We equip hospitals with driverless transport, where porters still push meal, linen and waste carts by hand.
We need a battery-driven, laser-guided carrier that drives under a castered cart, lifts it off the floor and carries it.

1. Carts: 838 mm wide, 1,300 mm long, up to 1,810 mm tall. The tunnel beneath is at least 650 mm wide and 355 mm high. A bumper runs round each cart, 373 to 407 mm above the floor. Stations can have floor guides; tell us how closely they must place a cart.
2. Payload 454 kg, cart included.
3. Lift the casters at least 40 mm clear within 5 s, and hold the load without power.
4. 2 m/s on the level, and ramps of 8 %, fully loaded.
5. At most 1,850 mm long, turning within a 2.8 m circle and passing doors 2,100 mm high.
6. At most 500 kg with batteries; our lifts are rated for 1,000 kg.
7. Three hours of loaded driving per charge. It must charge unattended, even from flat.
8. It must see wall reflectors, fixed from 1,850 to 2,000 mm above the floor, over the cart it carries.
9. Staff and patients walk beside it: ISO 3691-4 applies. The lift must not trap fingers.
10. Indoor use, wiped daily with disinfectant.
11. One technician must reach the electronics without lifting the vehicle.
12. 60 vehicles a year, at no more than 45,000 euros each to build and 10,000 euros for all tooling.
13. Our shop mills, turns, cuts and folds sheet, welds and powder coats. Suppliers offer castings, forgings, mouldings, extrusions, stampings, gears, rubber, printed plastics, circuit boards and heat treatment.

**Design reasoning**

**What the cart and the building demand**

With the vehicle at 432 kg and the payload at 454 kg, 886 kg rolls. I take 2 % rolling resistance. An 8 % ramp then needs 886 × 9.81 × 0.10 = 870 N, and level floor 174 N. The lift carries 4.45 kN plus the deck, about 52 kg: 5.0 kN in all.

**1. A low hull behind a tall nose**

Only 355 mm is free under a cart, so wheels, batteries and lift lie in a low hull. The electronics stand in a cabinet 202 deep, ahead of the cart. Putting them under the deck as well would avoid the cabinet, but a technician would then have to remove the deck to reach them.

The hull is 590 wide. Across the deck's screw heads the vehicle measures 612, which leaves 19 each side in a 650 tunnel. Lowered, the deck's carrying surface is at 327, 28 under the cart.

**2. Three wheels, one of them driven**

Two driven wheels with castors would turn in less room. They need two motors, gearboxes, amplifiers and safety encoders, and sprung castors to keep the driven wheels loaded at a ramp's foot. Two drives as long as the one chosen (269 from tyre to encoder) would also fill 538 of the 580 inside the hull. The cost aim decides for one steered drive wheel and two fixed rear wheels, which always stand firmly on three points.

The drive wheel is 748 ahead of the rear axle. At 90° of lock the vehicle turns about the middle of that axle. Its farthest point, on the door, is 1.23 m away.

The price is a narrow support triangle. The controls must therefore limit cornering to 0.5 m/s², and speed past 20° of lock to 0.3 m/s. Station guides must set the cart within 10 mm of the middle.

**3. Traction inside the wheel**

- A 210 mm wheel at 2 m/s turns at 182 rpm. Through 16:1 the motor runs at 2,910 rpm, within its 3,000.
- Rated torque is 4.8 × 16 × 0.94 = 72 N m, or 686 N at the tyre. The ramp needs 870 × 0.105 = 91 N m. That is short-time duty, within the 190 N m peak.
- The hub gearbox carries the wheel on its own bearings, rated 6 kN. The wheel load is estimated at 4.2 kN at rest and 5.3 kN when the brake stops the loaded vehicle, a thin margin to be tested.
- The 7 N m brake gives 112 N m at the wheel. Holding on the ramp takes 73.

Motor and gearbox sit in opposite ends of one bore in a 20 mm milled cheek, welded under the turntable.

**4. Steering by a fixed ring gear**

Turning the tyre at standstill takes about 0.7 × 4,200 N × 0.070 m / 4 = 51 N m. The gearmotor gives 1 N m × 40 × 4 × 0.75 = 120 N m. At the 240 N m peak a tooth carries 240 / 0.12 = 2.0 kN, so the gears are hardened 42CrMo4, module 2.5.

The gearmotor turns with the wheel, on the traction motor's side. The wheel therefore slides off the other side and drops through the floor. Drive force at the floor tilts the slewing ring with about 1.8 kN × 0.27 m = 0.49 kN m, to be confirmed against its supplier's curve.

**5. Eight cables through half a turn**

A twisting bundle up the steering axis would be simpler, but it needs free length that the low hull lacks. The cables rise through the slewing ring instead and form a flat loop on the bridge. At full lock the loop rolls up to 55 mm either way. The moving bends stay at 7.5 cable diameters or more.

**6. One cylinder lifts four corners**

Four upright cylinders would need a flow divider to stay level under an off-centre cart. I use two cross shafts with 125 mm arms, coupled by tie links. Rollers on the arms run in tracks under the deck. The arms swing 42° and lift 76 mm.

The sums take the full load at the lowest position. The cart comes on only 28 mm higher, where the arms' reach is shorter, so they err on the safe side:
- Shaft torque: 5.0 kN × 0.123 m = 615 N m.
- Cylinder force: 615 / 0.084 = 7.3 kN, or 58 bar on a 40 mm piston. Relief is at 90 bar.
- Arm shank, 36 × 15, S355: with the cart against the deck's front plate, a front arm carries 29 % of the load. That is 1.45 kN, 94 mm from the hub's edge, and gives about 42 N/mm².
- Tie links: half the torque at 135 mm puts 2.3 kN on the pair, in tension.
- Front shaft, 40 mm, S355: cylinder less links press 7.3 − 2.3 = 5.0 kN on its middle. With 441 between bearings that is 5.0 × 441 / 4 = 551 N m, or about 100 N/mm² at the lever's flat.

The pump's 1.3 l/min fills the 65 mm stroke in 3.8 s. A check valve holds the load without power. Two posts guide the deck, and the rollers keep it level.

**7. A deck that meets the cart and covers the gaps**

The deck pan is 3 mm stainless on a frame of 40 × 20 tube, with rubber strips under the cart. Its front plate meets the cart's bumper. It passes a rubber guard with a 4 mm gap, and the side skirts pass the hull with 3.

**8. Seeing over the load**

A carried cart reaches 1,858. The laser beam is at 1,923, on a two-legged stainless mast that carries the cables inside its legs.

**9. Energy, charging and stopping**

Four 12 V, 70 Ah lead batteries hold 3.36 kWh. Lithium would be lighter, but 91 kg of lead fits the mass limit and helps the cost aim. The batteries lie in two rows with 62 between them, where the 52 mm cylinder fits.

Floor pads meet the station's brushes. The charge contactor is fed from the station's side, so a flat vehicle charges too.

Safety scanners look ahead and astern through slots in the hull. Stop buttons stand at both ends of the cabinet's top and on the tail, and tape switches run along the sides.

**Making, at 60 a year**

- Hull, frame, deck, cabinet and mast: laser-cut and folded sheet, welded. This needs no press tools. Parts that are wiped most are stainless; the hull is powder-coated S235.
- Turntable, bridge and axle bosses: machined after welding, because welding moves their seats.
- Rear hubs: sand-cast iron, for which one pattern is enough. Boss and rim are drafted away from the web.
- Shafts, axles, pins: turned. Arms, levers, blocks, tracks: milled.
- Cable drum, cable clamp, loop cover, battery clamps: powder-printed nylon. Their combs and wells would otherwise need moulds.
- Guide blocks: milled acetal. Strips and slot guard: cut rubber.
- Bought: motors, gearboxes, bearings, tyres, hydraulics, batteries, scanners and control units.

**Assembly and service**

1. Weld and coat the frame. Lift the rear wheels in from below and push their axles through the hull.
2. Fit the floor units, scanners and power pack.
3. Build the drive unit on its bridge with its cables, and lower it in. Fit the steering gearmotor and drive wheel from below.
4. Fit the linkage, batteries and lift frame.
5. Bolt on the cabinet and mast. Put in the wired backplate through the door opening.
6. Fit the deck with four side screws.

Wheels, steering gearmotor and front scanner come out through the floor. Batteries come out from above, after deck and lift frame, which is slow.

**Check against the brief**

- Tunnel: met, 19 each side and 28 above.
- Payload: met by the sums above; to be proved by a load test.
- Lift: met by calculation, 48 mm clear in 3.8 s, held by a valve.
- Speed: met, 2 m/s at 2,910 rpm.
- Ramp of 8 %: force met for short runs; how long they may be must be worked out from the motor's heating at 91 N m, against 72 rated. An abrupt ramp foot is missed: the nose grounds above 25 / 432 = 5.8 %. Such a ramp needs a 500 mm lead-in at 4 %; the buyer must still be asked for it.
- Length: met, 1,655 from door latch to tail button. Turning circle: met, 2.45 m. Height: met, 1,940.
- Mass: met, 432 kg; 886 kg loaded.
- Driving time: about 4 h, to be tested. That is 80 % of 3.36 kWh at 174 N × 2 m/s / 0.75 + 190 W for the electronics = 650 W. Lead gives less at this 14 A than at its usual 20-hour rating, and less with age; the supplier's curves must leave 3 × 650 = 1,950 Wh. Unattended charging: met on the vehicle's side; to be tested with the station.
- Reflectors: met, beam at 1,923, 65 above the cart.
- ISO 3691-4: to be tested, tipping above all. I estimate that a wheel lifts at 1.61 m/s². With a 10 N m brake the hardest allowed stop would give 1.46, too close beside patients. The brake therefore has 7 N m, which still gives 112 N m against the ramp's 73, and the controls let the drive, whose peak is 190, brake no harder than that. Up to 0.5 of the 1.46 comes from the curve and stays, so the stop gives at most 0.96 × 0.7 + 0.5 = 1.17. The softer brake makes stops longer. Still missed are the scanners' fields and the speed downhill that suit them: both must be worked out before release, from stops measured at full load on the level and down a ramp, and the model doesn't have them yet. A carried cart also overhangs the tape switches by 118 on each side, so they can't guard it; protection for its sides must be added.
- Fingers: missed under the cart, where the 28 mm above the deck closes as it rises. Before release the lift must be changed to close it, down to the last 4 mm under any cart, at a force that can't hurt a finger; that force must be measured, and the lift timed again. The model doesn't have this change yet: its lift has no such limit on its closing force. Gaps of 4 and 3 mm keep fingers out at the deck's front and sides. The tail skirt stands 20 from the wall; to be tested.
- Disinfectant: to be tested on the coated hull, where a deep scratch can rust.
- Access to electronics: met in the cabinet, through the front door; the battery monitor lies under the deck pan, which four screws free, but which at about 35 kg needs a hoist or must be split. Missed for the front scanner and steering encoder: they come out through the floor, so the vehicle must be lifted. Their mounts must be changed to free them from above or ahead.
- Cost and tooling: not costed; suppliers' prices and shop hours must be summed against 45,000 euros a vehicle and 10,000 for tooling. The single drive, lead batteries, folded sheet and printed nylon serve them.

design.py (build123d, millimetres) builds the pieces and their assembly, and ends with product, the parts list, where each made piece names the folder of its shop programs. Its other words: bodies: what moves as one, the first standing still; joins: how the copies of a body hold; joints: a tree, each at 0 in the pose drawn; stops: copies that meet at the end of a range; loops: pins that close a linkage; couples: gears, screws, belts and cables; rolls: how it runs on the floor; cables: drawn only; order: each copy with the way it comes from, and how far; show: about six seconds of the product at work; along: threaded on before the wire is fixed; carries: the load of its use; yearly: how many are made in a year; spec: the ratings, loads, sizes and flows of such a product; drives: what moves each axis; tools: tool points with their payload; unit: two parts of one bought reducer or screw. Part 1 of 5:

FILE: design.py
"""Laser-guided hospital cart carrier: a tricycle with one steered drive wheel and a hydraulic lift deck.

x runs across, y from the nose (0) to the tail, z up from the floor."""
from functools import cache
from math import acos, asin, atan2, cos, degrees, hypot, pi, radians, sin, sqrt, tan

from build123d import *


SIDES, HANDS = (1, -1), ("right", "left")
PITCH = {3: 0.5, 4: 0.7, 5: 0.8, 6: 1.0, 8: 1.25, 10: 1.5, 12: 1.75}
CORE = {3: 2.5, 4: 3.3, 5: 4.2, 6: 5.0, 8: 6.8, 10: 8.5, 12: 10.2}
PASS = {3: 3.4, 4: 4.5, 5: 5.5, 6: 6.6, 8: 9, 10: 11, 12: 13.5}
LOW_HEAD = {6: (10, 4), 8: (13, 5)}  # DIN 7984: diameter and height
COUNTERBORE = {6: (10.5, 4.5), 8: (14, 5.5)}
LOCK_WASHER = {3: (3.2, 5.5, 0.45), 4: (4.3, 7, 0.5), 6: (6.4, 10, 0.7), 8: (8.4, 13, 0.8), 10: (10.5, 16, 1)}  # bore, outside, thickness; under the heads
STANDOFF_HOLE = 8.7  # M6 clinch standoff
BUTTON_HOLE = 22.5  # IEC 60947-5-1, 22 mm controls

# Hull
HALF, LENGTH, HULL_T = 295, 1600, 5
INSIDE = HALF - HULL_T
CLEARANCE, WALL_TOP, NOSE_TOP = 25, 270, 334  # a ramp of 8 % needs a lead-in of 500 at 4 %, or the nose grounds
TAIL_TOP, TAIL_HALF = 292, 280  # the tail wall stays behind the raised skirt
CORNER_R, TAIL_R, SEAM = 45, 12, 100
SLOT_H, SLOT_DEEP, FRONT_SLOT_Z, REAR_SLOT_Z = 24, 127, 118, 102
PLUG_AT = (142, 236)
TAPE_Y, TAPE_Z, TAPE_LEAD_Y = (62, 1480), 47, 150
EARTH_AT = (1009, 68)
TAIL_LAMP, TAIL_LAMP_X, TAIL_LAMP_Z, TAIL_LAMP_PITCH = (100, 38), 205, 148, 70
TAIL_STOP_X, GUARD_RING = -118, (60, 24)  # the third stop button, between the lamps

# Frame inside the hull
PLATE_T, THICK_T = 6, 12
FLOOR_TOP = CLEARANCE + PLATE_T
RAIL_X, RAIL_T, RAIL_Y, RAIL_TOP = 204, 10, (695, 1415), 214
BAY_Y = (776, 1315)  # battery bay, between the bulkheads
SPINE_TOP, DRIVE_BAY, WINDOW_Z, WINDOW_H = 80, 460, 122, 120
SHELF_TOP = RAIL_TOP + THICK_T
CABINET_BOLTS = [(x, y) for x in (-240, 0, 240) for y in (45, 155)]
LOOM_X, LOOM_Y, LOOM_OPENING, RISER_PITCH, ENTRY_STRIP = 120, 85, (180, 40), 13, (200, 30)  # between nose and cabinet
RISERS = {  # the cables that rise there on each side, from the middle outward, and their diameters
    1: {"scanner": 7, "limit": 4, "lift down": 4, "lift up": 4, "tail": 4, "valve": 5, "steering encoder": 5, "encoder": 5, "hall": 5, "brake": 5,
        "pump relay": 4, "monitor": 5, "tape": 4},
    -1: {"scanner": 7, "limit": 4, "tail": 4, "tail stop": 6, "bond": 4, "tape": 4, "steering motor": 8, "W": 8, "V": 8, "U": 8, "pump": 10, "minus": 8, "plus": 8},
}
RISER_X = {s: {name: LOOM_X + RISER_PITCH * (k - len(row) // 2) for k, name in enumerate(row)} for s, row in RISERS.items()}
NOTCH_HALF, NOTCH_TOP = 80, 315  # the drive unit's cables pass through the nose wall, the slot guard and the cart stop
GUARD_T, GUARD_TOP = 16, 400  # the slot guard, between cabinet and deck
SEAT_W, SEAT_H = 25, 50
SEAT_X = INSIDE - SEAT_W / 2
BATTERY, POLE_AT, POLE_H = (168, 260, 207), (52, 75), 6  # group 24 block, 12 V 70 Ah, M6 inserts
BATTERY_X, BATTERY_GAP, POLE_D = 115, 10, 18
CLAMP_W, CLAMP_T, CLAMP_PAD, CLAMP_ROD_L = 50, 4, 10, 240
BAY_MID = sum(BAY_Y) / 2
BATTERY_TOP = FLOOR_TOP + BATTERY[2]
SCANNER_BACK = (160, LENGTH - 160)
SCANNER_BOLTS = [(x, z) for x in (-55, 55) for z in (120, 180)]
SCANNER_DROP = FRONT_SLOT_Z - REAR_SLOT_Z  # each scanner looks through the middle of its slot
HATCH_HALF, HATCH_SCREW_X, HATCH_SCREW_Y, CLEAT_X, CLEAT_T = 104, 93, (30, 130), (82, 125), 10
BRACKET_T, FOOT_HOLE = 4, 28
PACK_X, PACK_Y, PACK_Z = 145, 1462, 185
COLLECTOR_X, COLLECTOR_Y, COLLECTOR_PITCH = (90, 165), 1486, 84  # the charge contacts, minus and plus
COLLECTOR, PAD, PAD_PROUD = (20, 62, 24), (16, 58), 2  # the pads stay inside the line from the rear tyres to the tail's lower edge
BATTERY_PLUG_AT, MONITOR_AT, CHARGER_AT, FLOOR_UNIT_PITCH = (-130, 1412), (-130, 1350), (145, 1400), 80
MONITOR_FUSES_AT = (63, 1378)  # beside the charge contactor's studs, and clear of the power pack above
LOOM_HIGH, LOOM_LOW = 267.5, 212  # the looms along the walls: over the rear wheels, under the bridge
TROUGH, TROUGH_Z, TROUGH_T = (24, 300, 28), 256, 2  # the wheel guard, in which a loom passes over a rear tyre
TRIM_L, TRIM_DEEP, TRIM_WALL = 18, 8, 1.5  # the loom lies on a rubber trim at each end of it

# Wheels
STEER_Y, DRIVE_D, DRIVE_W, DRIVE_RIM = 432, 210, 70, 180
REAR_Y, REAR_D, REAR_W, REAR_RIM, TRACK = 1180, 250, 52, 220, 506
REAR_IN, BAND_T = (TRACK - REAR_W) / 2, 3
BEARING = (30, 62, 16)  # 6206-2RS; with axle and hub
AXLE_HEAD, AXLE_HEAD_L, AXLE_NOSE, AXLE_SPIGOT, BOSS_D, BOSS_IN = 36, 4, 28, 6, 50, RAIL_X - 2
HUB_BOSS_R, HUB_RIM_R, HUB_WEB_HALF, HUB_DRAFT, HUB_FLANGE = 42, 103, 9, 2, 5
HUB_DISH = [(HUB_BOSS_R + HUB_DRAFT, HUB_WEB_HALF, 5), (HUB_RIM_R - HUB_DRAFT, HUB_WEB_HALF, 5)]

# Steering and traction
STEER_RANGE, MODULE, RING_TEETH, PINION_TEETH, BACKLASH = 90, 2.5, 96, 24, 0.15
STEER_GEARBOX, HUB_GEARBOX = 40, 16
CENTRES = MODULE * (RING_TEETH + PINION_TEETH) / 2
LOBE_ANGLE, LOBE_R = -124, 50  # the turntable's arm carries the steering motor on the traction motor's side, so that the wheel slides off the other
TABLE_Z, TABLE_T, TABLE_R = 241, 11, 110  # 12 plate, faced after welding
TABLE_TOP = TABLE_Z + TABLE_T
SLEEVE_SEAT, SLEEVE_BORE, SLEEVE_UP = 82, 74, 10
GEAR_Z, GEAR_W, RING_TOP = 258, 17, 282
FACING_D, FACING = 240, 1  # the seat of slewing ring and ring gear, faced into the bridge after welding
BRIDGE_Z = RING_TOP - FACING
BRIDGE_TOP = BRIDGE_Z + THICK_T
BRIDGE_Y, BRIDGE_BOLT_Y, BRIDGE_BORE, PINION_WINDOW = (-200, 158), (-180, -115, 70, 125), 132, 68
BRIDGE_NOTCH = 11, 52  # the deck's front outriggers sink into it
SLEW_D, SLEW_BORE, SLEW_H = 200, 86, 25
OUTER_PCD, INNER_PCD, GEAR_PCD = 178, 112, 216
STOP_D, STOP_BOTTOM, OVERTRAVEL = 20, 244, 3
STOP_ANGLE = STEER_RANGE + OVERTRAVEL + degrees(asin((LOBE_R + STOP_D / 2) / CENTRES))
LIMIT_R, LIMIT_ANGLE, SWITCH_PITCH, SHIM_T = 212, STEER_RANGE + 4, 18, 4
FLAG_R, FLAG_W = 222, 20  # the tongue that passes 3 under the limit switches
STEER_PILOT, STEER_PCD, PINION_BORE, KEY_W, KEYWAY = 40, 52, 16, 5, 10.3
KEYWAY_W = KEY_W + 0.07  # DIN 6885 sliding fit, 5 D10
CHEEK_X, CHEEK_T, CHEEK_HALF, CHEEK_NOTCH = -65, 20, 80, 32
GRIP_X, GRIP_SIZE, GRIP_PITCH, GRIP_SQUEEZE = -88, (24, 88), 74, 0.4  # the cable clamp under the turntable
TRAY_Z, TRAY_T, TRAY_END = 220, 3, 45
TRAY_TOP = TRAY_Z + TRAY_T
LANES = (5, 45.5), (5, 52), (8, 60), (8, 69.5)  # the drive unit's cables lie two high: their diameter, and their radius round the drum, 7.5 diameters or more
DRIVE_CABLES = {"brake": (0, 0), "steering encoder": (0, 1), "hall": (1, 0), "encoder": (1, 1),  # lane, and layer on the tray
                "W": (2, 0), "steering motor": (2, 1), "U": (3, 0), "V": (3, 1)}
TRAY_SHIFT, RETURN_SHIFT, COMB_L = 56, 40, 14  # a lane lies at y = radius - 56 on the tray, and comes back from its loop at x = -radius - 40
DRUM_R, CORE_R, NECK, DRUM_PITCH = 78, 42, (73.4, 68.4), 52
LOOP_FLOOR_T, LOOP_H, COVER_T, COVER_LUG_H = 3, 17, 2, 4
LIMITER_D, LIMITER_L, LIMITER_FLANGE = 6, LOOP_FLOOR_T + COVER_LUG_H, (8, 1)  # the steel sleeves in the lugs of drum and cover
LIMITER_HOLE = LIMITER_D + 0.3
LOOP_Z = BRIDGE_TOP + LOOP_FLOOR_T
LOOP_R, LOOP_X, LOOP_END, LOOP_CORNER = DRUM_R + 1.5, -115, 213, 80  # the room in which the loop rolls
COVER_BOLTS = [(91, 100), (91, 0), (0, -91), (-112, -66)]
SPIGOT, MOTOR_PCD, GEARBOX_PCD, HUB_PCD = 110, 145, 124, 72  # 130 mm motor flange
HUB_FACE, HUB_WEB, HUB_PILOT = 22, 10, 50
MOTOR_L, BRAKE_L, BRAKE_PCD, ENCODER_PCD = 115, 34, 106, 68

# Lift
STROKE, ARM, ARM_RISE = 76, 125, 100
SHAFT_Y, SHAFT_Z, SHAFT_D, JOURNAL_D, SHOULDER_X = (750, 1360), 256, 40, 30, 205
ARM_X, ARM_T, JOURNAL_PLAY = 186, 15, 0.08
ARM_HUB_R, ARM_W, ARM_BLEND = 29, 36, 60
ARM_FLAT, LEVER_FLAT, FLAT_PLAY, RELIEF_D = 15.5, 17, 0.03, 5  # the shaft's flats, from its axis; they face the way the arms point
ARM_UP, ARM_DOWN = degrees(asin(ARM_RISE / ARM)), degrees(asin((ARM_RISE - STROKE) / ARM))
SWING = ARM_UP - ARM_DOWN
ARM_REACH = ARM * cos(radians(ARM_UP))
RAM_R, LINK_R, LINK_END = 90, 145, 17  # radii on the lever
RAM_Y, RAM_Z = SHAFT_Y[0] - RAM_R * sin(radians(SWING / 2)), SHAFT_Z - RAM_R * cos(radians(SWING / 2))
LINK_DY, LINK_Z = -LINK_R * sin(radians(SWING / 2)), SHAFT_Z - LINK_R * cos(radians(SWING / 2))
RAM_STROKE, ANCHOR_Y = 2 * RAM_R * sin(radians(SWING / 2)), 1020
PIN_D, PIN_GRIP, CLIP_GROOVE, LINK_T, LINK_X = 16, 39.6, 1.35, 10, 9.4  # DIN 6799 12 clips
BUSH = (30, 34, 30)
BLOCK_X, BLOCK_PITCH, BLOCK_FOOT = SHOULDER_X + 0.5, 76, 18
BLOCK_MID = BLOCK_X + BUSH[2] / 2
ROLLER_D, ROLLER_W, STUD_L, STUD_THREAD = 35, 18, 32.5, 17  # KR35 cam follower
ROLLER_Z = SHAFT_Z + ARM_RISE
TRACK_T, TRACK_Y, TRACK_SLOT, TRACK_DROP, TRACK_PLAY = 20, (-155, -40), (-129, -67), 30, 0.8  # 6 or more of the slot is spare at each end
GUIDE_X, GUIDE_Y, POST_D, POST_L = 251, 900, 30, 218
GUIDE_W, GUIDE_T, GUIDE_PITCH, GUIDE_PLAY, GUIDE_FLOAT, GUIDE_WASHER_T = 64, 20, 44, 0.4, 6, 3
LIFT_SWITCH_Z, SWITCH_PLATE_Y, SWITCH_PLATE_PITCH, SWITCH_PLATE_T = (92, 144), GUIDE_Y + 39, 24, 5

# Deck, raised
DECK_TOP, STRIP_T, DECK_T = 327 + STROKE, 6, 3
PAN_TOP = DECK_TOP - STRIP_T
DECK_HALF, DECK_Y, SKIRT, TAIL_SKIRT = 301, (225, 1623), 140, 117  # the tail skirt stops 26 above the stop button
STRIP_X, STRIP_W, EDGE_STRIP_X, EDGE_STRIP_W = 158, 100, 286, 16
SKIRT_BOLT_Y, SKIRT_BOLT_Z, SKIRT_WASHER = (362, 1405), 294 + STROKE, (30, 1.5)
SKIRT_HOLE, SKIRT_GAP = 12, 5  # the welded lift frame may be 3 off, every way, at each screw
STOP_DROP, STOP_END_H = 44, 59  # the cart stop, below and above the pan's top
STOP_H, STOP_HALF = 84, 260  # its middle, behind the cabinet
TUBE_W, TUBE_H, TUBE_WALL, TUBE_X = 40, 20, 3, 144  # lift frame
FRAME_TOP = PAN_TOP - DECK_T
FRAME_Y, CROSS_Y = (235, 1555), (680, GUIDE_Y, 1260, 1530)  # the tubes end a finger's length short of the tail wall
TUBE_OUT = TUBE_X + TUBE_W / 2

# Cabinet
DEPTH, SKIN_T, LID_T, BACK_T = 202, 2, 4, 3
CABINET_Z, CREASE_Z, CABINET_TOP, LEAN = NOSE_TOP + LID_T, 888, 1072, 21.5
DOOR, DOOR_Z, DOOR_PROUD, DOOR_GAP = 508, 607, 19, 2
OPENING_X, OPENING_H, OPENING_R = (-194, 235), 460, 8
OPENING_W, LIP, LIP_GAP, GASKET_W, GASKET_T = OPENING_X[1] - OPENING_X[0], (3, 12), 1, 12, 8
HINGE_X, HINGE_Y, HINGE_DZ, HINGE_SCREW = -248, -13, 142, 24
LATCH_X, LATCH_Z, RAMP = 213, (805, 444), 30
PANEL, PANEL_UP, PANEL_T = (292, 127), 97, 3
PANEL_BOLTS = [(x, y) for x in (-152, 0, 152) for y in (-70, 70)]
DISPLAY_X, KEYPAD_X, CONTROL_X, CONTROL_Y, PILOT_X, PILOT_Y = -20, 87, -120, (42, 6, -38), 135, (-25, 0, 25)
DISPLAY_BOLTS = [(DISPLAY_X + x, y) for x in (-66, 66) for y in (-49, 49)]
KEYS, KEY_D, KEYPAD_SEAM = [(x, 16 * k - 40) for x in (-30, -7, 9, 25) for k in range(6)], 9, -18
STOP_X, MAST_Y = 249, 137
RESET_AT = (145, 1003)
ANTENNA_X, ANTENNA_Y, ANTENNA_H = 96, 120, 142
POD, POD_PITCH = (130, 100, 50), 102
EYE_Y, EYE_Z, EYE_OUT, EYE_H, EYE_BOLT_Y = (125, 240), 805, 38, 56, (148, 184)
READER_Z, READER_PITCH = 940, 76

# Backplate and what it carries, by centre (x, z) and hole pitches
BACKPLATE, BACKPLATE_Y = (384, 440), DEPTH - 10 - PLATE_T
BACKPLATE_BOLTS = [(x, DOOR_Z + z) for x in (-180, 180) for z in (-208, 208)]
UNITS = {"computer": ((-95, 742), (170, 104)), "traction": ((-105, 482), (150, 124)), "steering": ((28, 482), (68, 124)),
         "contactor": ((96, 482), (0, 90)), "fuses": ((156, 482), (0, 110)), "rail": ((0, 620), (340, 0)), "board": ((100, 742), (150, 90))}
RAIL_L = 376
MODULES = {  # on the DIN rail: x, width and height
    "safety": (-128, 112, 90), "override": (-52, 36, 90), "terminals": (-12, 40, 90), "radio": (28, 36, 90), "backup": (74, 52, 90),
    "converter": (122, 40, 100), "isolator": (164, 36, 90)}
UNIT_DEPTH = {"computer": 55, "traction": 70, "steering": 45, "contactor": 62, "fuses": 38,
              "safety": 90, "override": 70, "terminals": 48, "radio": 76, "backup": 90, "converter": 100, "isolator": 66}
PLUG_H = 8
PORTS = {  # the keyed plugs on the units' fronts: their width, and each one's place
    "computer": (11, {"supply": (0, -32), "io": (70, 30), "radio": (60, -32), "can": (-10, -18), "safety": (-45, -32), "monitor": (30, -32), "laser": (-70, 30),
                      "speaker": (55, 30), "reader": (40, 30), "display": (22, 30), "keypad": (70, 12), "service": (-50, 30), "pendant": (-22, 30),
                      **{f"pilot {k}": (76 - 14 * k, -6) for k in range(3)}}),
    "traction": (14, {"plus": (66, 34), "minus": (66, 14), "U": (-30, -38), "V": (-10, -38), "W": (10, -38), "hall": (32, -38), "encoder": (55, -38),
                      "can in": (0, 42), "can out": (66, -12), "logic": (40, 42), "safe": (-40, 42), "brake": (20, 42)}),
    "steering": (14, {"supply": (20, 35), "motor": (20, -20), "encoder": (-10, -20), "can": (-28, 6), "logic": (-4, 42), "safe": (-26, 42)}),
    "contactor": (13, {"in": (-10, 26), "out": (-10, -11), "coil": (11, -26)}),
    "fuses": (13, {"plus": (14, 36), "converter": (-14, 36), "feed": (-14, 18), "steering": (14, 18), "traction plus": (-14, 0), "pump": (14, 0),
                   "switched": (-14, -18), "traction minus": (-14, -36), "minus": (14, -36)}),
    "safety": (9, {"data": (-12, 34), "supply": (12, 34), "lift": (36, 12), "brake": (36, -10), "front": (-32, -34), "rear": (32, -34), "traction": (-16, -34),
                   "steering": (0, -34), "coil": (16, -34), "tail stop": (-36, 12),
                   "traction encoder": (-36, -10), "steering encoder": (-18, -10), "traction copy": (0, -10), "steering copy": (18, -10),
                   **{f"{side} {what}": (s * x, z) for s, side in zip(SIDES, HANDS) for what, x, z in (("tape", 47, -34), ("stop", 47, 34), ("reset", 30, 34))}}),
    "override": (9, {"left stop": (-11, 35), "key": (0, 35), "right stop": (11, 35), "supply": (9, 12), "board": (-9, 12), "safety": (-9, -10), "amplifier": (9, -10),
                     "brake": (-9, -34), "valve": (9, -34)}),
    "terminals": (9, {"in": (12, -8), "board": (12, 34), "computer": (-12, 34), "safety": (-12, 20), "radio": (12, 20), "backup": (12, 6),
                      "traction": (-12, -34), "steering": (12, -34)}),
    "radio": (9, {"supply": (0, 0), "data": (0, 18), **{side: (s * 9, 36) for s, side in zip(SIDES, HANDS)}}),
    "backup": (9, {"in": (-12, -34), "out": (-12, 34)}),
    "converter": (12, {"in": (8, -38), "out": (-10, -20), "enable": (0, 38)}),
    "isolator": (13, {"in": (-9, -34), "out": (9, -34)}),
}
BOARD, BOARD_T, PILLAR_H = (160, 100), 1.6, 10
SOCKETS = {name: (15 * k - 60, y) for y, row in (
    (40, ("left amber", "left red", "left cart", None, "io", "safe", "right cart", "right red", "right amber")),
    (-40, ("supply", "left tail", "left limit", "lift down", "lift up", "right limit", "right tail", "valve", "pump"))) for k, name in enumerate(row) if name}

# Mast
MAST_TOP, MAST_FOOT_X, MAST_LEAN, LEG_W, LEG_KNEE, ARCH_R = 1744, 191, 12, 29, 40, 34
MAST_H = MAST_TOP - CABINET_TOP
MAST_DEPTH, OUTER_T = (120, 76), 4
MAST_TAPER = degrees(atan2((MAST_DEPTH[0] - MAST_DEPTH[1]) / 2, MAST_H))
KNEE_X = MAST_FOOT_X - LEG_W - LEG_KNEE * tan(radians(MAST_LEAN))
ARCH_Z = (MAST_FOOT_X - LEG_W - ARCH_R / cos(radians(MAST_LEAN))) / tan(radians(MAST_LEAN))
FOOT_W, FOOT_T, FOOT_PITCH, FOOT_SLOT = 28, 10, 80, (46, 14)
FOOT_X = KNEE_X + SKIN_T + FOOT_W / 2
LAMP_UP, LAMP_PITCH = (563, 437), 68  # amber above red, along the leg
LAMP_HOLE, GROMMET_BORE, GROMMET_FLANGE, LAMP_RECESS = 10, 6, (14, 1.5), (16, 2)  # for a lamp's lead
LEG_LANE = 15  # the cables run so far behind a leg's outer face
CUP_D, CUP_T, CUP_Y, CUP_H, CUP_SEAT_T = 140, 3, 125, 131, 8
HEAD_D, HEAD_Z, HEIGHT = 92, 1880, 1940
LASER_PCD = 112

CART_HALF, CART_Y, CART_POST_X, CART_TOP, CASTER_D = 419, (232, 1530), 334, 1834, 150
CASTER_X, CASTER_Y, CASTER_TOP, CART_UNDERSIDE = 372, (400, 1330), 175, 355
CART_SCREW_X, CART_SCREW_Z, CART_HANDLE_Z = 310, (480, 815, 1140, 1455, 1695), 996


# ---------------------------------------------------------------- drawing aids
def polar(r, angle):
    return r * cos(radians(angle)), r * sin(radians(angle))


def circle_of(pcd, count, start=0.0):
    return [polar(pcd / 2, start + 360 * k / count) for k in range(count)]


def grid(dx, dy, centre=(0, 0)):
    return sorted({(centre[0] + a * dx / 2, centre[1] + b * dy / 2) for a in SIDES for b in SIDES})


def facing(origin, way):
    """A place whose z points the given way."""
    return Plane(origin, z_dir=way).location


def outline(points, plane=Plane.XY):
    """A sketch through (u, v) or (u, v, corner radius)."""
    with BuildSketch(plane) as sketch:
        Polygon(*[p[:2] for p in points], align=None)
        for p in points:
            if len(p) > 2:
                fillet(sketch.vertices().sort_by_distance((p[0], p[1], 0))[0], p[2])
    return sketch.sketch


def half_section(*points):
    """A sketch to revolve about z, through (r, z) or (r, z, chamfer)."""
    corners = []
    for k, p in enumerate(points):
        for q in (points[k - 1], points[(k + 1) % len(points)]) if len(p) > 2 else ():
            share = p[2] / hypot(q[0] - p[0], q[1] - p[1])
            corners.append((p[0] + (q[0] - p[0]) * share, p[1] + (q[1] - p[1]) * share))
        if len(p) == 2:
            corners.append(p)
    return outline(corners, Plane.XZ)


def channel(half, height, t, plane):
    """The section of a sheet folded into a U: its back on v = 0, its legs toward -v, bend radius t."""
    return outline([(-half, -height), (-half, 0, 2 * t), (half, 0, 2 * t), (half, -height),
                    (half - t, -height), (half - t, -t, t), (t - half, -t, t), (t - half, -height)], plane)


def elbow(corner, u_end, v_end, t, plane):
    """The section of a sheet folded once: from its outer corner one leg runs to u_end, the other to v_end."""
    u, v = corner
    du, dv = (t if u_end > u else -t), (t if v_end > v else -t)
    return outline([(u_end, v), (u, v, 2.25 * t if t > 3 else 2 * t), (u, v_end), (u + du, v_end),
                    (u + du, v + dv, 1.25 * t if t > 3 else t), (u_end, v + dv)], plane)


def block(x, y, z, mode=Mode.ADD):
    with Locations((sum(x) / 2, sum(y) / 2, sum(z) / 2)):
        Box(abs(x[1] - x[0]), abs(y[1] - y[0]), abs(z[1] - z[0]), mode=mode)


def rod(d, start, end, mode=Mode.ADD):
    way = Vector(end) - Vector(start)
    with Locations(facing((Vector(start) + Vector(end)) / 2, way)):
        Cylinder(d / 2, way.length, mode=mode)


def disc(d, z0, z1, mode=Mode.ADD):
    rod(d, (0, 0, z0), (0, 0, z1), mode)


def holes(d, spots, plane=Plane.XY, depth=None):
    """Holes at (u, v) of a plane: right through, or so deep against its normal."""
    with Locations(*[plane.location * Pos(u, v, -depth / 2 if depth else 0) for u, v in spots]):
        Cylinder(d / 2, depth or 4000, mode=Mode.SUBTRACT)


def sink(section, spots, plane):
    """Holes of any section at (u, v) of a plane."""
    tool = Solid.revolve(section.face(), 360, Axis.Z)
    with Locations(*[plane.location * Pos(u, v) for u, v in spots]):
        add(tool, mode=Mode.SUBTRACT)


def tapped(d, spots, plane, depth):
    """Blind threads, with the core hole running on three pitches."""
    r, deep = CORE[d] / 2, depth + 3 * PITCH[d]
    sink(half_section((0, 0), (d / 2, 0), (d / 2, -depth), (r, -depth), (r, -deep), (0, -deep - 0.6 * r)), spots, plane)


def countersunk(d, spots, plane, depth):
    """Holes for ISO 10642 screws."""
    head, r = 1.12 * d, PASS[d] / 2
    sink(half_section((0, 1), (head + 1, 1), (r, r - head), (r, -depth), (0, -depth)), spots, plane)


def teeth(count):
    """Involute spur teeth of 20 degrees; the first points along x."""
    pitch = MODULE * count / 2
    base, tip, root = pitch * cos(radians(20)), pitch + MODULE, pitch - 1.25 * MODULE
    involute = lambda r: tan(acos(base / r)) - acos(base / r)
    half = lambda r: degrees((pi * MODULE / 2 - BACKLASH) / (2 * pitch) + involute(pitch) - involute(max(r, base)))
    foot = root + 0.25 * MODULE
    spread, step = half(foot) + degrees(0.22 * MODULE / root), 360 / count
    tooth = [Edge.make_line(polar(tip, -half(tip)), polar(tip, half(tip))), Edge.make_line(polar(root, spread), polar(root, step - spread))]
    for s in SIDES:
        tooth += [Edge.make_line(polar(root, s * spread), polar(foot, s * half(foot))),
                  Edge.make_three_point_arc(*[polar(r, s * half(r)) for r in (foot, pitch, tip)])]
    face = Face(Wire([edge.rotate(Axis.Z, k * step) for k in range(count) for edge in tooth]))
    return face if face.normal_at().Z > 0 else -face


def hull_plan(inset, tail=LENGTH, plane=Plane.XY):
    """The hull or the cabinet in plan, so far inside its skin."""
    x, rear = HALF - inset, ((TAIL_R - inset,) if tail == LENGTH else ())
    end = tail - inset if rear else tail
    return outline([(-x, inset, CORNER_R - inset), (x, inset, CORNER_R - inset), (x, end, *rear), (-x, end, *rear)], plane)


# ---------------------------------------------------------------- hull and frame
PINION_AT = polar(CENTRES, LOBE_ANGLE)
STOP_POSTS = [polar(CENTRES, LOBE_ANGLE + s * STOP_ANGLE) for s in SIDES]
LIMITS = [Rot(0, 0, LOBE_ANGLE + s * LIMIT_ANGLE) * Pos(LIMIT_R, 0) * Rot(0, 0, 90) for s in SIDES]
LIMIT_BOLTS = [tuple((at * Pos(x, 0)).position)[:2] for at in LIMITS for x, _ in grid(SWITCH_PITCH, 0)]
SCANNER_FEET = grid(100, 0, (0, SCANNER_BACK[1] - FOOT_HOLE))
HATCH_SCREWS = [(s * HATCH_SCREW_X, y) for s in SIDES for y in HATCH_SCREW_Y]
PACK_FEET = grid(0, 36, (PACK_X + 50 + FOOT_HOLE, PACK_Y))
COLLECTOR_BOLTS = [p for x in COLLECTOR_X for p in grid(0, COLLECTOR_PITCH, (x, COLLECTOR_Y))]
PLUG_BOLTS = grid(0, 28, BATTERY_PLUG_AT)
FLOOR_UNIT_BOLTS = [p for at in (MONITOR_AT, CHARGER_AT, MONITOR_FUSES_AT) for p in grid(FLOOR_UNIT_PITCH, 0, at)]
CLAMP_BOLTS = [(s * BATTERY_X, BAY_MID) for s in SIDES]
UNDERSIDE = Plane((0, 0, 0), (1, 0, 0), (0, 0, -1))


def windows(width, spots, plane):
    """They lighten the plates round the batteries and let the air through."""
    with BuildSketch(plane) as sketch:
        with Locations(*[(u, WINDOW_Z) for u in spots]):
            RectangleRounded(width, WINDOW_H, 25)
    return sketch.sketch


def hull_half(side):
    """The left piece runs on round the nose, and the right one round the tail."""
    with BuildPart() as p:
        extrude(hull_plan(0, plane=Plane.XY.offset(CLEARANCE)), NOSE_TOP - CLEARANCE)
        extrude(hull_plan(HULL_T), NOSE_TOP, mode=Mode.SUBTRACT)
        extrude(outline([(400, SEAM), (400, LENGTH + 10), (-400, LENGTH + 10), (-400, LENGTH - SEAM), (0, LENGTH - SEAM), (0, SEAM)]), 400,
                mode=Mode.INTERSECT if side > 0 else Mode.SUBTRACT)
        extrude(outline([(-400, WALL_TOP), (-TAIL_HALF, WALL_TOP), (-TAIL_HALF, TAIL_TOP, 5), (TAIL_HALF, TAIL_TOP, 5), (TAIL_HALF, WALL_TOP), (400, WALL_TOP),
                         (400, 400), (-400, 400)], Plane.XZ.offset(-DEPTH)), LENGTH, dir=(0, 1, 0), mode=Mode.SUBTRACT)
        with BuildSketch(Plane.YZ):
            with Locations((0, FRONT_SLOT_Z), (LENGTH, REAR_SLOT_Z)):
                SlotOverall(2 * SLOT_DEEP, SLOT_H)
        extrude(amount=400, both=True, mode=Mode.SUBTRACT)
        holes(AXLE_HEAD + 2, [(REAR_Y, REAR_D / 2)], Plane.YZ)
        holes(8, [(TAPE_LEAD_Y, TAPE_Z)], Plane.YZ)
        if side > 0:
            tail, lamps = Plane.XZ.offset(-LENGTH + HULL_T), grid(2 * TAIL_LAMP_X, 0, (0, TAIL_LAMP_Z))
            holes(4, [q for at in lamps for q in grid(TAIL_LAMP_PITCH, 0, at)], tail, HULL_T)
            holes(14, lamps, tail, HULL_T)
            holes(BUTTON_HOLE, [(TAIL_STOP_X, TAIL_LAMP_Z)], tail, HULL_T)
        else:
            holes(30.5, [PLUG_AT], Plane.XZ, HULL_T)
            holes(PASS[8], [EARTH_AT], Plane.YZ)
    return p.part


def make_right_hull():
    return hull_half(1)


def make_left_hull():
    return hull_half(-1)


def make_floor():
    with BuildPart() as p:
        extrude(hull_plan(HULL_T), PLATE_T)
        holes(DRIVE_BAY, [(0, STEER_Y)])
        with BuildSketch():
            with Locations(*[(s * INSIDE, REAR_Y) for s in SIDES]):
                RectangleRounded(2 * (INSIDE - REAR_IN + 6), REAR_D + 6, 10)  # a wheel drops out through it
            with Locations((0, 0)):
                RectangleRounded(2 * HATCH_HALF + 2, 2 * (SCANNER_BACK[0] + PLATE_T + 8), 2)
            with Locations(*[(x, COLLECTOR_Y) for x in COLLECTOR_X]):
                RectangleRounded(COLLECTOR[0] + 2, COLLECTOR[1] + 2, 3)
        extrude(amount=PLATE_T, mode=Mode.SUBTRACT)
        holes(6, SCANNER_FEET + PACK_FEET + COLLECTOR_BOLTS + PLUG_BOLTS)
        holes(5, FLOOR_UNIT_BOLTS)
        holes(8, CLAMP_BOLTS)
    return p.part


def make_rail():
    with BuildPart() as p:
        extrude(outline([(RAIL_Y[0], FLOOR_TOP), (RAIL_Y[1], FLOOR_TOP), (RAIL_Y[1], RAIL_TOP), (RAIL_Y[0], RAIL_TOP)], Plane.YZ), RAIL_T)
        holes(BOSS_D - 9.7, [(REAR_Y, REAR_D / 2)], Plane.YZ)
        extrude(windows(120, (865, 1010), Plane.YZ), RAIL_T, mode=Mode.SUBTRACT)
    return p.part


def make_bulkhead():
    """An end of the battery bay; the lever and the links pass through its notch."""
    with BuildPart() as p:
        extrude(outline([(-RAIL_X, FLOOR_TOP), (RAIL_X, FLOOR_TOP), (RAIL_X, RAIL_TOP), (34, RAIL_TOP, 5), (34, SPINE_TOP, 10),
                         (-34, SPINE_TOP, 10), (-34, RAIL_TOP, 5), (-RAIL_X, RAIL_TOP)], Plane.XZ), PLATE_T)
        extrude(windows(110, (-BATTERY_X, BATTERY_X), Plane.XZ), PLATE_T, mode=Mode.SUBTRACT)
    return p.part


def make_spine():
    """It parts the two rows of batteries and anchors the cylinder. Its bush is pulled in with a draw bolt in the empty bay, once the frame is coated."""
    with BuildPart() as p:
        extrude(outline([(BAY_Y[0], FLOOR_TOP), (BAY_Y[1], FLOOR_TOP), (BAY_Y[1], SPINE_TOP), (ANCHOR_Y + 150, SPINE_TOP, 40),
                         (ANCHOR_Y + 12, RAM_Z + 22, 20), (ANCHOR_Y - 22, RAM_Z + 22, 18), (ANCHOR_Y - 22, SPINE_TOP, 20),
                         (BAY_Y[0], SPINE_TOP)], Plane.YZ), THICK_T / 2, both=True)
        holes(PIN_D + 2, [(ANCHOR_Y, RAM_Z)], Plane.YZ)
        chamfer(p.faces().sort_by(Axis.X)[-1].inner_wires()[0].edges(), 0.5)
    return p.part


def shelf(front, rear, guide):
    """A seat for a shaft's bearing block, from the rail to the hull. The shaft crosses at y = 0."""
    with BuildPart() as p:
        block((RAIL_X - 2, INSIDE), (front, rear), (-THICK_T / 2, THICK_T / 2))
        holes(10, grid(0, BLOCK_PITCH, (BLOCK_MID, 0)))
        if guide:
            holes(POST_D + 2 * GUIDE_FLOAT, [(GUIDE_X, guide)])
            holes(6, grid(GUIDE_PITCH, GUIDE_PITCH, (GUIDE_X, guide)))
            tapped(5, grid(SWITCH_PLATE_PITCH, 0), Plane((GUIDE_X, rear, 0), (1, 0, 0), (0, 1, 0)), 9)
    return p.part


def make_front_shelf():
    return shelf(-55, SWITCH_PLATE_Y - SHAFT_Y[0], GUIDE_Y - SHAFT_Y[0])


def make_rear_shelf():
    return shelf(-55, 55, None)


def make_nose_plate():
    with BuildPart() as p:
        extrude(hull_plan(HULL_T, DEPTH), THICK_T)
        with BuildSketch():
            with Locations(*[(s * LOOM_X, DEPTH / 2) for s in SIDES]):
                RectangleRounded(LOOM_OPENING[0] + 10, 140, 20)
        extrude(amount=THICK_T, mode=Mode.SUBTRACT)
        holes(10, CABINET_BOLTS)
    return p.part


def notched(low, top, radius):
    """The corners of the cables' notch in a lower edge, from left to right."""
    return (-NOTCH_HALF, low, radius / 2), (-NOTCH_HALF, top, radius), (NOTCH_HALF, top, radius), (NOTCH_HALF, low, radius / 2)


def make_nose_wall():
    """It closes the nose behind, down to the deck's skirt; the drive unit's cables pass through its notch."""
    low, top = 250, NOSE_TOP - THICK_T
    with BuildPart() as p:
        extrude(outline([(-INSIDE, low), *notched(low, NOTCH_TOP, 10), (INSIDE, low), (INSIDE, top), (-INSIDE, top)], Plane.XZ), PLATE_T)
    return p.part


def make_slot_guard():
    """It fills the slot ahead of the deck to within 4 of the cart stop, and keeps fingers and spills out at every height of the lift."""
    x = HALF - 1
    with BuildPart() as p:
        extrude(outline([(-x, WALL_TOP), *notched(WALL_TOP, NOTCH_TOP, 10), (x, WALL_TOP), (x, GUARD_TOP, 5), (-x, GUARD_TOP, 5)], Plane.XZ), GUARD_T, dir=(0, 1, 0))
    return p.part


def make_wheel_guard():
    """With the hull's wall it makes a trough over the rear tyre. Its heel lies on the y axis."""
    with BuildPart() as p:
        extrude(elbow((0, 0), TROUGH[0], TROUGH[2], TROUGH_T, Plane.XZ), TROUGH[1] / 2, both=True)
    return p.part


def make_bridge_seat():
    with BuildPart() as p:
        block((-SEAT_W / 2, SEAT_W / 2), BRIDGE_Y, (-SEAT_H, 0))
        tapped(10, [(0, y) for y in BRIDGE_BOLT_Y], Plane.XY, 22)
    return p.part


def bracket(width, height, bolts, feet, window=None):
    """An angle on the floor: its upright's face on y = 0, its foot toward +y."""
    with BuildPart() as p:
        extrude(elbow((0, 0), FOOT_HOLE + 12, height, BRACKET_T, Plane.YZ), width / 2, both=True)
        holes(PASS[6], bolts, Plane.XZ)
        holes(PASS[6], [(s * feet / 2, FOOT_HOLE) for s in SIDES])
        if window:
            with BuildSketch(Plane.XZ):
                with Locations((0, window[2])):
                    RectangleRounded(*window[:2], 8)
            extrude(amount=-BRACKET_T, mode=Mode.SUBTRACT)
    return p.part


def make_scanner_bracket():
    """Its window gives the rear lever and the tie links room when the deck is down."""
    return bracket(140, 195 - SCANNER_DROP, [(x, z - SCANNER_DROP) for x, z in SCANNER_BOLTS], 100, (60, 60, LINK_Z - FLOOR_TOP))


def make_scanner_hatch():
    """Its foot closes the floor under the nose, and the front scanner comes down with it. The foot's underside is z = 0."""
    with BuildPart() as p:
        extrude(elbow((SCANNER_BACK[0] + PLATE_T, 0), HULL_T + 1, 195 + PLATE_T, PLATE_T, Plane.YZ), HATCH_HALF, both=True)
        holes(PASS[6], [(x, z + PLATE_T) for x, z in SCANNER_BOLTS], Plane.XZ)
        countersunk(6, [(x, -y) for x, y in HATCH_SCREWS], UNDERSIDE, PLATE_T)
    return p.part


def make_hatch_cleat():
    with BuildPart() as p:
        block(CLEAT_X, (HATCH_SCREW_Y[0] - 15, HATCH_SCREW_Y[1] + 15), (-CLEAT_T / 2, CLEAT_T / 2))
        holes(6, [(HATCH_SCREW_X, y) for y in HATCH_SCREW_Y])
    return p.part


PACK_BOLTS = grid(24, 60, (0, PACK_Z - FLOOR_TOP))


def make_pack_bracket():
    return bracket(60, 200, PACK_BOLTS, 36)


def make_battery_clamp():
    """Nylon, so that no metal lies under the links; its nut stands in a well. It lies on two batteries, and its pad bridges the gap between them.
    Its rod is screwed into the floor from above, and leaves the bay clear when it is taken out."""
    inner, leg, well = BATTERY[0] / 2 + 0.5, -16, CLAMP_PAD + 18
    half = [(inner, 0), (inner, leg + 2), (inner + 1.5, leg), (inner + CLAMP_T, leg), (inner + CLAMP_T, CLAMP_T, 3)]
    with BuildPart() as p:
        extrude(outline(half + [(-q[0], *q[1:]) for q in half[::-1]], Plane.XZ), CLAMP_W / 2, both=True)
        with BuildSketch():
            RectangleRounded(60, CLAMP_W - 6, 8)
        extrude(amount=CLAMP_PAD)
        disc(32, CLAMP_PAD, well)
        holes(24, [(0, 0)], Plane.XY.offset(well), well - CLAMP_PAD)
        holes(PASS[8], [(0, 0)])
    return p.part


# ---------------------------------------------------------------- rear wheels
def make_rear_hub():
    """Grey iron: a boss, a web and a rim, drafted from the middle. The tyre is pressed onto the knurled rim, up to a flange."""
    rim, half, seat = REAR_RIM / 2, REAR_W / 2, BEARING[1] / 2 - 0.015
    boss = [(seat - 3, half - BEARING[2]), (seat, half - BEARING[2]), (seat, half), (HUB_BOSS_R, half), *HUB_DISH]
    flange = [(rim, -half), (rim + BAND_T, -half), (rim + BAND_T, -half - HUB_FLANGE), (HUB_RIM_R + 1, -half - HUB_FLANGE)]
    with BuildPart() as p:
        revolve(outline([*boss, (HUB_RIM_R, half), (rim, half), *flange, *[(q[0], -q[1], *q[2:]) for q in boss[::-1]]], Plane.XZ), Axis.Z)
        lead_ins = [(rim, half), (seat, half), (seat, -half)]
        chamfer([e for e in p.edges().filter_by(GeomType.CIRCLE) if any(hypot(e.radius - r, e.arc_center.Z - z) < 0.01 for r, z in lead_ins)], 1)
    return p.part


def make_axle():
    """A sleeve, put in through the hull's wall, which its nose clears by 5 all round. An M12 screw clamps it and both inner races against the boss."""
    r, head, nose, length = BEARING[0] / 2 - 0.01, AXLE_HEAD / 2, AXLE_NOSE / 2, HALF - REAR_IN + AXLE_SPIGOT
    shoulder = AXLE_SPIGOT + REAR_W
    with BuildPart() as p:
        revolve(half_section((PASS[12] / 2, 0), (r, 0, 1), (r, shoulder), (head, shoulder, 0.5), (head, shoulder + AXLE_HEAD_L, 0.5), (nose, shoulder + AXLE_HEAD_L),
                             (nose, length, 1), (10, length, 0.5), (10, length - 12.5), (PASS[12] / 2, length - 12.5)), Axis.Z)
    return p.part


def make_axle_boss():
    """It is welded into its rail, then faced, bored and tapped."""
    length, shoulder, socket = REAR_IN - BOSS_IN, RAIL_X + RAIL_T - BOSS_IN, AXLE_SPIGOT + 1
    with BuildPart() as p:
        revolve(half_section((6, 0), (BOSS_D / 2 - 5, 0, 1), (BOSS_D / 2 - 5, shoulder), (BOSS_D / 2, shoulder), (BOSS_D / 2, length - 4, 1),
                             (19.5, length - 4), (19.5, length, 0.5), (BEARING[0] / 2, length, 0.5), (BEARING[0] / 2, length - socket), (6, length - socket)), Axis.Z)
    return p.part


def make_bearing_spacer():
    length = REAR_W - 2 * BEARING[2]
    with BuildPart() as p:
        revolve(half_section((15.2, 0, 0.5), (19, 0, 0.5), (19, length, 0.5), (15.2, length, 0.5)), Axis.Z)
    return p.part


# ---------------------------------------------------------------- steer-drive unit, about the steering axis
OUTER_BOLTS, INNER_BOLTS, GEAR_BOLTS = (circle_of(pcd, 8, 22.5) for pcd in (OUTER_PCD, INNER_PCD, GEAR_PCD))
BRIDGE_BOLTS = [(s * SEAT_X, y) for s in SIDES for y in BRIDGE_BOLT_Y]


def make_bridge():
    """The pinion, and after it the gearmotor's screws, come out through its window. The screws round its bore are sunk, under the cables' loop."""
    x, top = INSIDE - 1, Plane.XY.offset(THICK_T)
    with BuildPart() as p:
        extrude(outline([(-x, BRIDGE_Y[0], 6), (x, BRIDGE_Y[0], 6), (x, BRIDGE_Y[1], 6), (-x, BRIDGE_Y[1], 6)]), THICK_T)
        with BuildSketch():
            with Locations(*grid(2 * x, 0, (0, SKIRT_BOLT_Y[0] - STEER_Y))):
                RectangleRounded(2 * BRIDGE_NOTCH[0], BRIDGE_NOTCH[1], 4)
        extrude(amount=THICK_T, mode=Mode.SUBTRACT)
        disc(FACING_D, 0, FACING, Mode.SUBTRACT)
        holes(BRIDGE_BORE, [(0, 0)])
        holes(PINION_WINDOW, [PINION_AT])
        for d, spots in ((8, OUTER_BOLTS), (6, GEAR_BOLTS)):
            holes(PASS[d], spots)
            holes(COUNTERBORE[d][0], spots, top, COUNTERBORE[d][1])
        holes(PASS[10], BRIDGE_BOLTS)
        holes(4, LIMIT_BOLTS + COVER_BOLTS)
        countersunk(10, STOP_POSTS, top, THICK_T)
    return p.part


def make_bridge_rib():
    with BuildPart() as p:
        extrude(outline([(-255, 0), (255, 0), (255, -20), (120, -55, 40), (-120, -55, 40), (-255, -20)], Plane.XZ), PLATE_T)
    return p.part


def make_switch_shim():
    with BuildPart() as p:
        with BuildSketch():
            RectangleRounded(32, 15, 2)
        extrude(amount=SHIM_T)
        holes(PASS[5], grid(SWITCH_PITCH, 0))
    return p.part


def make_stop_post():
    length = BRIDGE_Z - STOP_BOTTOM
    with BuildPart() as p:
        revolve(half_section((0, 0), (STOP_D / 2, 0, 1), (STOP_D / 2, length, 0.5), (0, length)), Axis.Z)
        tapped(10, [(0, 0)], Plane.XY.offset(length), 22)
    return p.part


def make_ring_gear():
    """Centred on the slewing ring and screwed to the bridge."""
    height, bore = RING_TOP - GEAR_Z, SLEW_D / 2 + 0.02
    with BuildPart() as p:
        revolve(half_section((bore, 0, 1), (116, 0), (116, GEAR_W), (115, GEAR_W + 1), (115, height, 0.5), (bore, height, 1)), Axis.Z)
        tapped(6, GEAR_BOLTS, Plane.XY.offset(height), 15)
        extrude(teeth(RING_TEETH) - Face(Wire.make_circle(114)), GEAR_W)
    return p.part


def make_pinion():
    with BuildPart() as p:
        extrude(teeth(PINION_TEETH), GEAR_W)
        holes(PINION_BORE, [(0, 0)])
        chamfer([e for e in p.edges().filter_by(GeomType.CIRCLE) if abs(e.radius - PINION_BORE / 2) < 0.01], 0.5)
        block((0, KEYWAY), (-KEYWAY_W / 2, KEYWAY_W / 2), (0, GEAR_W), Mode.SUBTRACT)  # DIN 6885 keyway
    return p.part


STEER_BOLTS = [(PINION_AT[0] + x, PINION_AT[1] + y) for x, y in circle_of(STEER_PCD, 4, LOBE_ANGLE + 45)]
TRAY_BOLTS, DRUM_BOLTS = grid(0, GRIP_PITCH, (GRIP_X, 0)), grid(0, DRUM_PITCH)
ON_TABLE = Plane.XY.rotated((0, 0, -LOBE_ANGLE))  # the steering unit's x and y, seen from the turntable


def make_turntable():
    """Its arm lies along x. It is welded on the cheek, then faced and bored."""
    with BuildPart() as p:
        with BuildSketch() as plan:
            Circle(TABLE_R)
            with Locations((CENTRES / 2, 0)):
                SlotCenterToCenter(CENTRES, 2 * LOBE_R)
            fillet([v for v in plan.vertices() if v.X > 0 and abs(hypot(v.X, v.Y) - TABLE_R) < 0.01], 12)
            with Locations((FLAG_R - 20, 0)):
                RectangleRounded(40, FLAG_W, 2)
        extrude(amount=TABLE_T)
        holes(SLEEVE_SEAT, [(0, 0)])
        holes(STEER_PILOT, [(CENTRES, 0)])
        holes(PASS[5], STEER_BOLTS, ON_TABLE)
        holes(8, INNER_BOLTS, ON_TABLE)
        holes(5, TRAY_BOLTS, ON_TABLE)
    return p.part


def make_centring_sleeve():
    """Pressed into the turntable, it centres it in the slewing ring, and so sets the gears' centre distance."""
    bore, seat, pilot, top = SLEEVE_BORE / 2, SLEEVE_SEAT / 2 + 0.03, SLEW_BORE / 2 - 0.015, TABLE_T + SLEEVE_UP
    with BuildPart() as p:
        revolve(half_section((bore, 0, 1.5), (seat, 0, 0.5), (seat, TABLE_T), (pilot, TABLE_T), (pilot, top, 1), (bore, top, 1.5)), Axis.Z)
    return p.part


CHEEK_UP = TABLE_Z - DRIVE_D / 2


def make_cheek():
    """It is welded all round both legs under the turntable. The motor sits in one end of its bore and the hub gearbox in the other."""
    half = [(68, -68, 10), (68, 60, 40), (CHEEK_HALF, 100, 20), (CHEEK_HALF, CHEEK_UP, 2), (CHEEK_NOTCH, CHEEK_UP, 2), (CHEEK_NOTCH, 103, 12)]
    with BuildPart() as p:
        extrude(outline(half + [(-u, v, r) for u, v, r in half[::-1]]), CHEEK_T)
        holes(SPIGOT, [(0, 0)])
        chamfer([e for e in p.edges().filter_by(GeomType.CIRCLE) if abs(e.radius - SPIGOT / 2) < 0.01], 0.5)
        holes(8, circle_of(MOTOR_PCD, 4, 45))
        holes(6, circle_of(GEARBOX_PCD, 8, 22.5))
    return p.part


def make_cable_clamp():
    """Its grooves press the eight cables on the tray, so that steering pulls on no terminal."""
    height = TABLE_Z - TRAY_TOP
    with BuildPart() as p:
        with BuildSketch():
            RectangleRounded(*GRIP_SIZE, 3)
        extrude(amount=height)
        with BuildSketch(Plane.YZ):
            for d, r in LANES:
                with Locations((r - TRAY_SHIFT, 0)):
                    SlotOverall(2 * (2 * d - GRIP_SQUEEZE), d, 90)
        extrude(amount=GRIP_SIZE[0], both=True, mode=Mode.SUBTRACT)
        holes(PASS[5], grid(0, GRIP_PITCH))
    return p.part

def make_cable_tray():
    """It reaches through the cheek's notch and lies between the cables and the tyre."""
    back, neck = GRIP_X - GRIP_SIZE[0] / 2, GRIP_X + GRIP_SIZE[0] / 2
    half = [(back, GRIP_SIZE[1] / 2, 3), (neck, GRIP_SIZE[1] / 2, 3), (neck, CHEEK_NOTCH - 1, 3), (TRAY_END, CHEEK_NOTCH - 1, 10)]
    with BuildPart() as p:
        extrude(outline([(x, -y, r) for x, y, r in half] + half[::-1]), TRAY_T)
        holes(PASS[5], TRAY_BOLTS)
        holes(4, DRUM_BOLTS)
    return p.part


def make_cable_drum():
    """It turns with the wheel, and stands on the centring sleeve and the tray. The cables rise in its neck, turn on its flange, are gripped in its comb
    and wind on its core. The tray's top is z = 0."""
    (neck, bore), seat, deck = (d / 2 for d in NECK), TABLE_TOP + SLEEVE_UP - TRAY_TOP, LOOP_Z - TRAY_TOP
    shoulder, top = SLEEVE_SEAT / 2, deck + LOOP_H - 1
    with BuildPart() as p:
        revolve(half_section((bore, 0), (neck, 0, 1), (neck, seat), (shoulder, seat), (shoulder, seat + 3), (neck, seat + 7), (neck, deck - 8), (neck + 6, deck - 2),
                             (DRUM_R, deck - 2), (DRUM_R, deck, 0.5), (CORE_R, deck), (CORE_R, top), (bore, top)), Axis.Z)
        block((-DRUM_R, -COMB_L), (-DRUM_R, DRUM_R), (deck, top), Mode.SUBTRACT)
        block((-COMB_L, 0), (2 - DRUM_R, -neck), (deck, top))
        for d, r in LANES:
            block((-COMB_L, 0), (-r - (d - GRIP_SQUEEZE) / 2, -r + (d - GRIP_SQUEEZE) / 2), (deck, top), Mode.SUBTRACT)
        block((-neck, 0), (-20, 20), (0, 20), Mode.SUBTRACT)  # doorway
        for s in SIDES:
            block((-6, 6), (s * (DRUM_PITCH / 2 - 5), s * (bore + 0.5)), (0, LIMITER_L))
        holes(LIMITER_HOLE, DRUM_BOLTS)
    return p.part


def loop_plan(grow, start):
    """The room of the cables' loop, so much larger. On the left, where they leave it, it begins at y = start."""
    left, right, end, corner = LOOP_X - grow, LOOP_R + grow, LOOP_END + grow, LOOP_CORNER + grow
    with BuildSketch() as plan:
        Circle(right)
        add(outline([(left, start), (-CORE_R, start), (-CORE_R, 0), (right, 0), (right, end, corner), (left, end, corner)]))
    return plan.sketch


def make_loop_floor():
    """The loop slides on it; it covers the screws of slewing ring and ring gear, and leaves the pinion's window free."""
    side, end = GEAR_PCD / 2 + 12, LOOP_END + COVER_T
    with BuildPart() as p:
        extrude(outline([(-side, -80, 6), (-72, -80, 10), (-32, -side, 10), (side, -side, LOOP_CORNER), (side, end, LOOP_CORNER), (-side, end, LOOP_CORNER)]), LOOP_FLOOR_T)
        holes(2 * LOOP_R, [(0, 0)])
        holes(LIMITER_HOLE, COVER_BOLTS)
    return p.part


def make_loop_cover():
    """Its wall guides the loop, its roof keeps the cables in their two layers and off the deck, and its comb grips their fixed end."""
    start = COVER_BOLTS[-1][1] - 4
    with BuildPart() as p:
        extrude(loop_plan(COVER_T, start), LOOP_H + COVER_T)
        extrude(loop_plan(0, 0), LOOP_H, mode=Mode.SUBTRACT)
        with BuildSketch():  # the way out
            add(outline([(LOOP_X, start), (0, start), (0, -COMB_L), (LOOP_X, -COMB_L)]))
            Circle(LOOP_R + COVER_T, mode=Mode.SUBTRACT)
            for d, r in LANES:
                with Locations((-r - RETURN_SHIFT, -COMB_L / 2)):
                    Rectangle(d - GRIP_SQUEEZE, COMB_L)
        extrude(amount=LOOP_H, mode=Mode.SUBTRACT)
        with BuildSketch() as lugs:
            with Locations(*COVER_BOLTS):
                Circle(7)
            for at, toward_wall in zip(COVER_BOLTS, (180, 180, 90)):  # the last lug stands in the wall's end
                with Locations(Pos(*at) * Rot(0, 0, toward_wall) * Pos(6, 0)):
                    Rectangle(12, 14)
            add(loop_plan(0, 0), mode=Mode.SUBTRACT)
        extrude(lugs.sketch, COVER_LUG_H)
        holes(9, COVER_BOLTS, Plane.XY.offset(LOOP_H + COVER_T), LOOP_H + COVER_T - COVER_LUG_H)
        holes(LIMITER_HOLE, COVER_BOLTS)
    return p.part


def make_drive_hub():
    """A cup round the hub gearbox; the tyre is pressed onto its knurled rim."""
    rim, half, web = DRIVE_RIM / 2, DRIVE_W / 2, HUB_FACE + HUB_WEB
    with BuildPart() as p:
        revolve(half_section((HUB_PILOT / 2, HUB_FACE, 0.5), (rim - 13, HUB_FACE), (rim - 13, -half, 1), (rim, -half, 1), (rim, half, 1),
                             (rim - 13, half, 1), (rim - 13, web), (HUB_PILOT / 2, web, 0.5)), Axis.Z)
        holes(PASS[8], circle_of(HUB_PCD, 6))
    return p.part


# ---------------------------------------------------------------- lift
SHAFT_HALF = BLOCK_X + BUSH[2] + 1.5


def make_lift_shaft():
    """Lever and arms are clocked on its flats and pushed against the flats' ends, then welded."""
    r, big = (JOURNAL_D - JOURNAL_PLAY) / 2, SHAFT_D / 2
    with BuildPart() as p:
        revolve(half_section((0, -SHAFT_HALF), (r, -SHAFT_HALF, 1), (r, -SHOULDER_X), (big, -SHOULDER_X, 0.5),
                             (big, SHOULDER_X, 0.5), (r, SHOULDER_X), (r, SHAFT_HALF, 1), (0, SHAFT_HALF)), Axis.Z)
        block((LEVER_FLAT, big), (-big, big), (-THICK_T / 2, SHAFT_HALF), Mode.SUBTRACT)
        for s in SIDES:
            block((ARM_FLAT, big), (-big, big), (s * ARM_X, s * SHAFT_HALF), Mode.SUBTRACT)
    return p.part


def flatted_bore(flat, angle):
    """The seat on a lift shaft, with its flat toward that angle, and the flat's two corners."""
    r, x = SHAFT_D / 2 + FLAT_PLAY, flat + FLAT_PLAY
    corners = [polar(r, angle + s * degrees(acos(x / r))) for s in SIDES]
    with BuildSketch() as sketch:
        with BuildLine():
            ThreePointArc(corners[0], polar(r, angle + 180), corners[1])
            Line(*corners[::-1])
        make_face()
    return sketch.sketch, corners
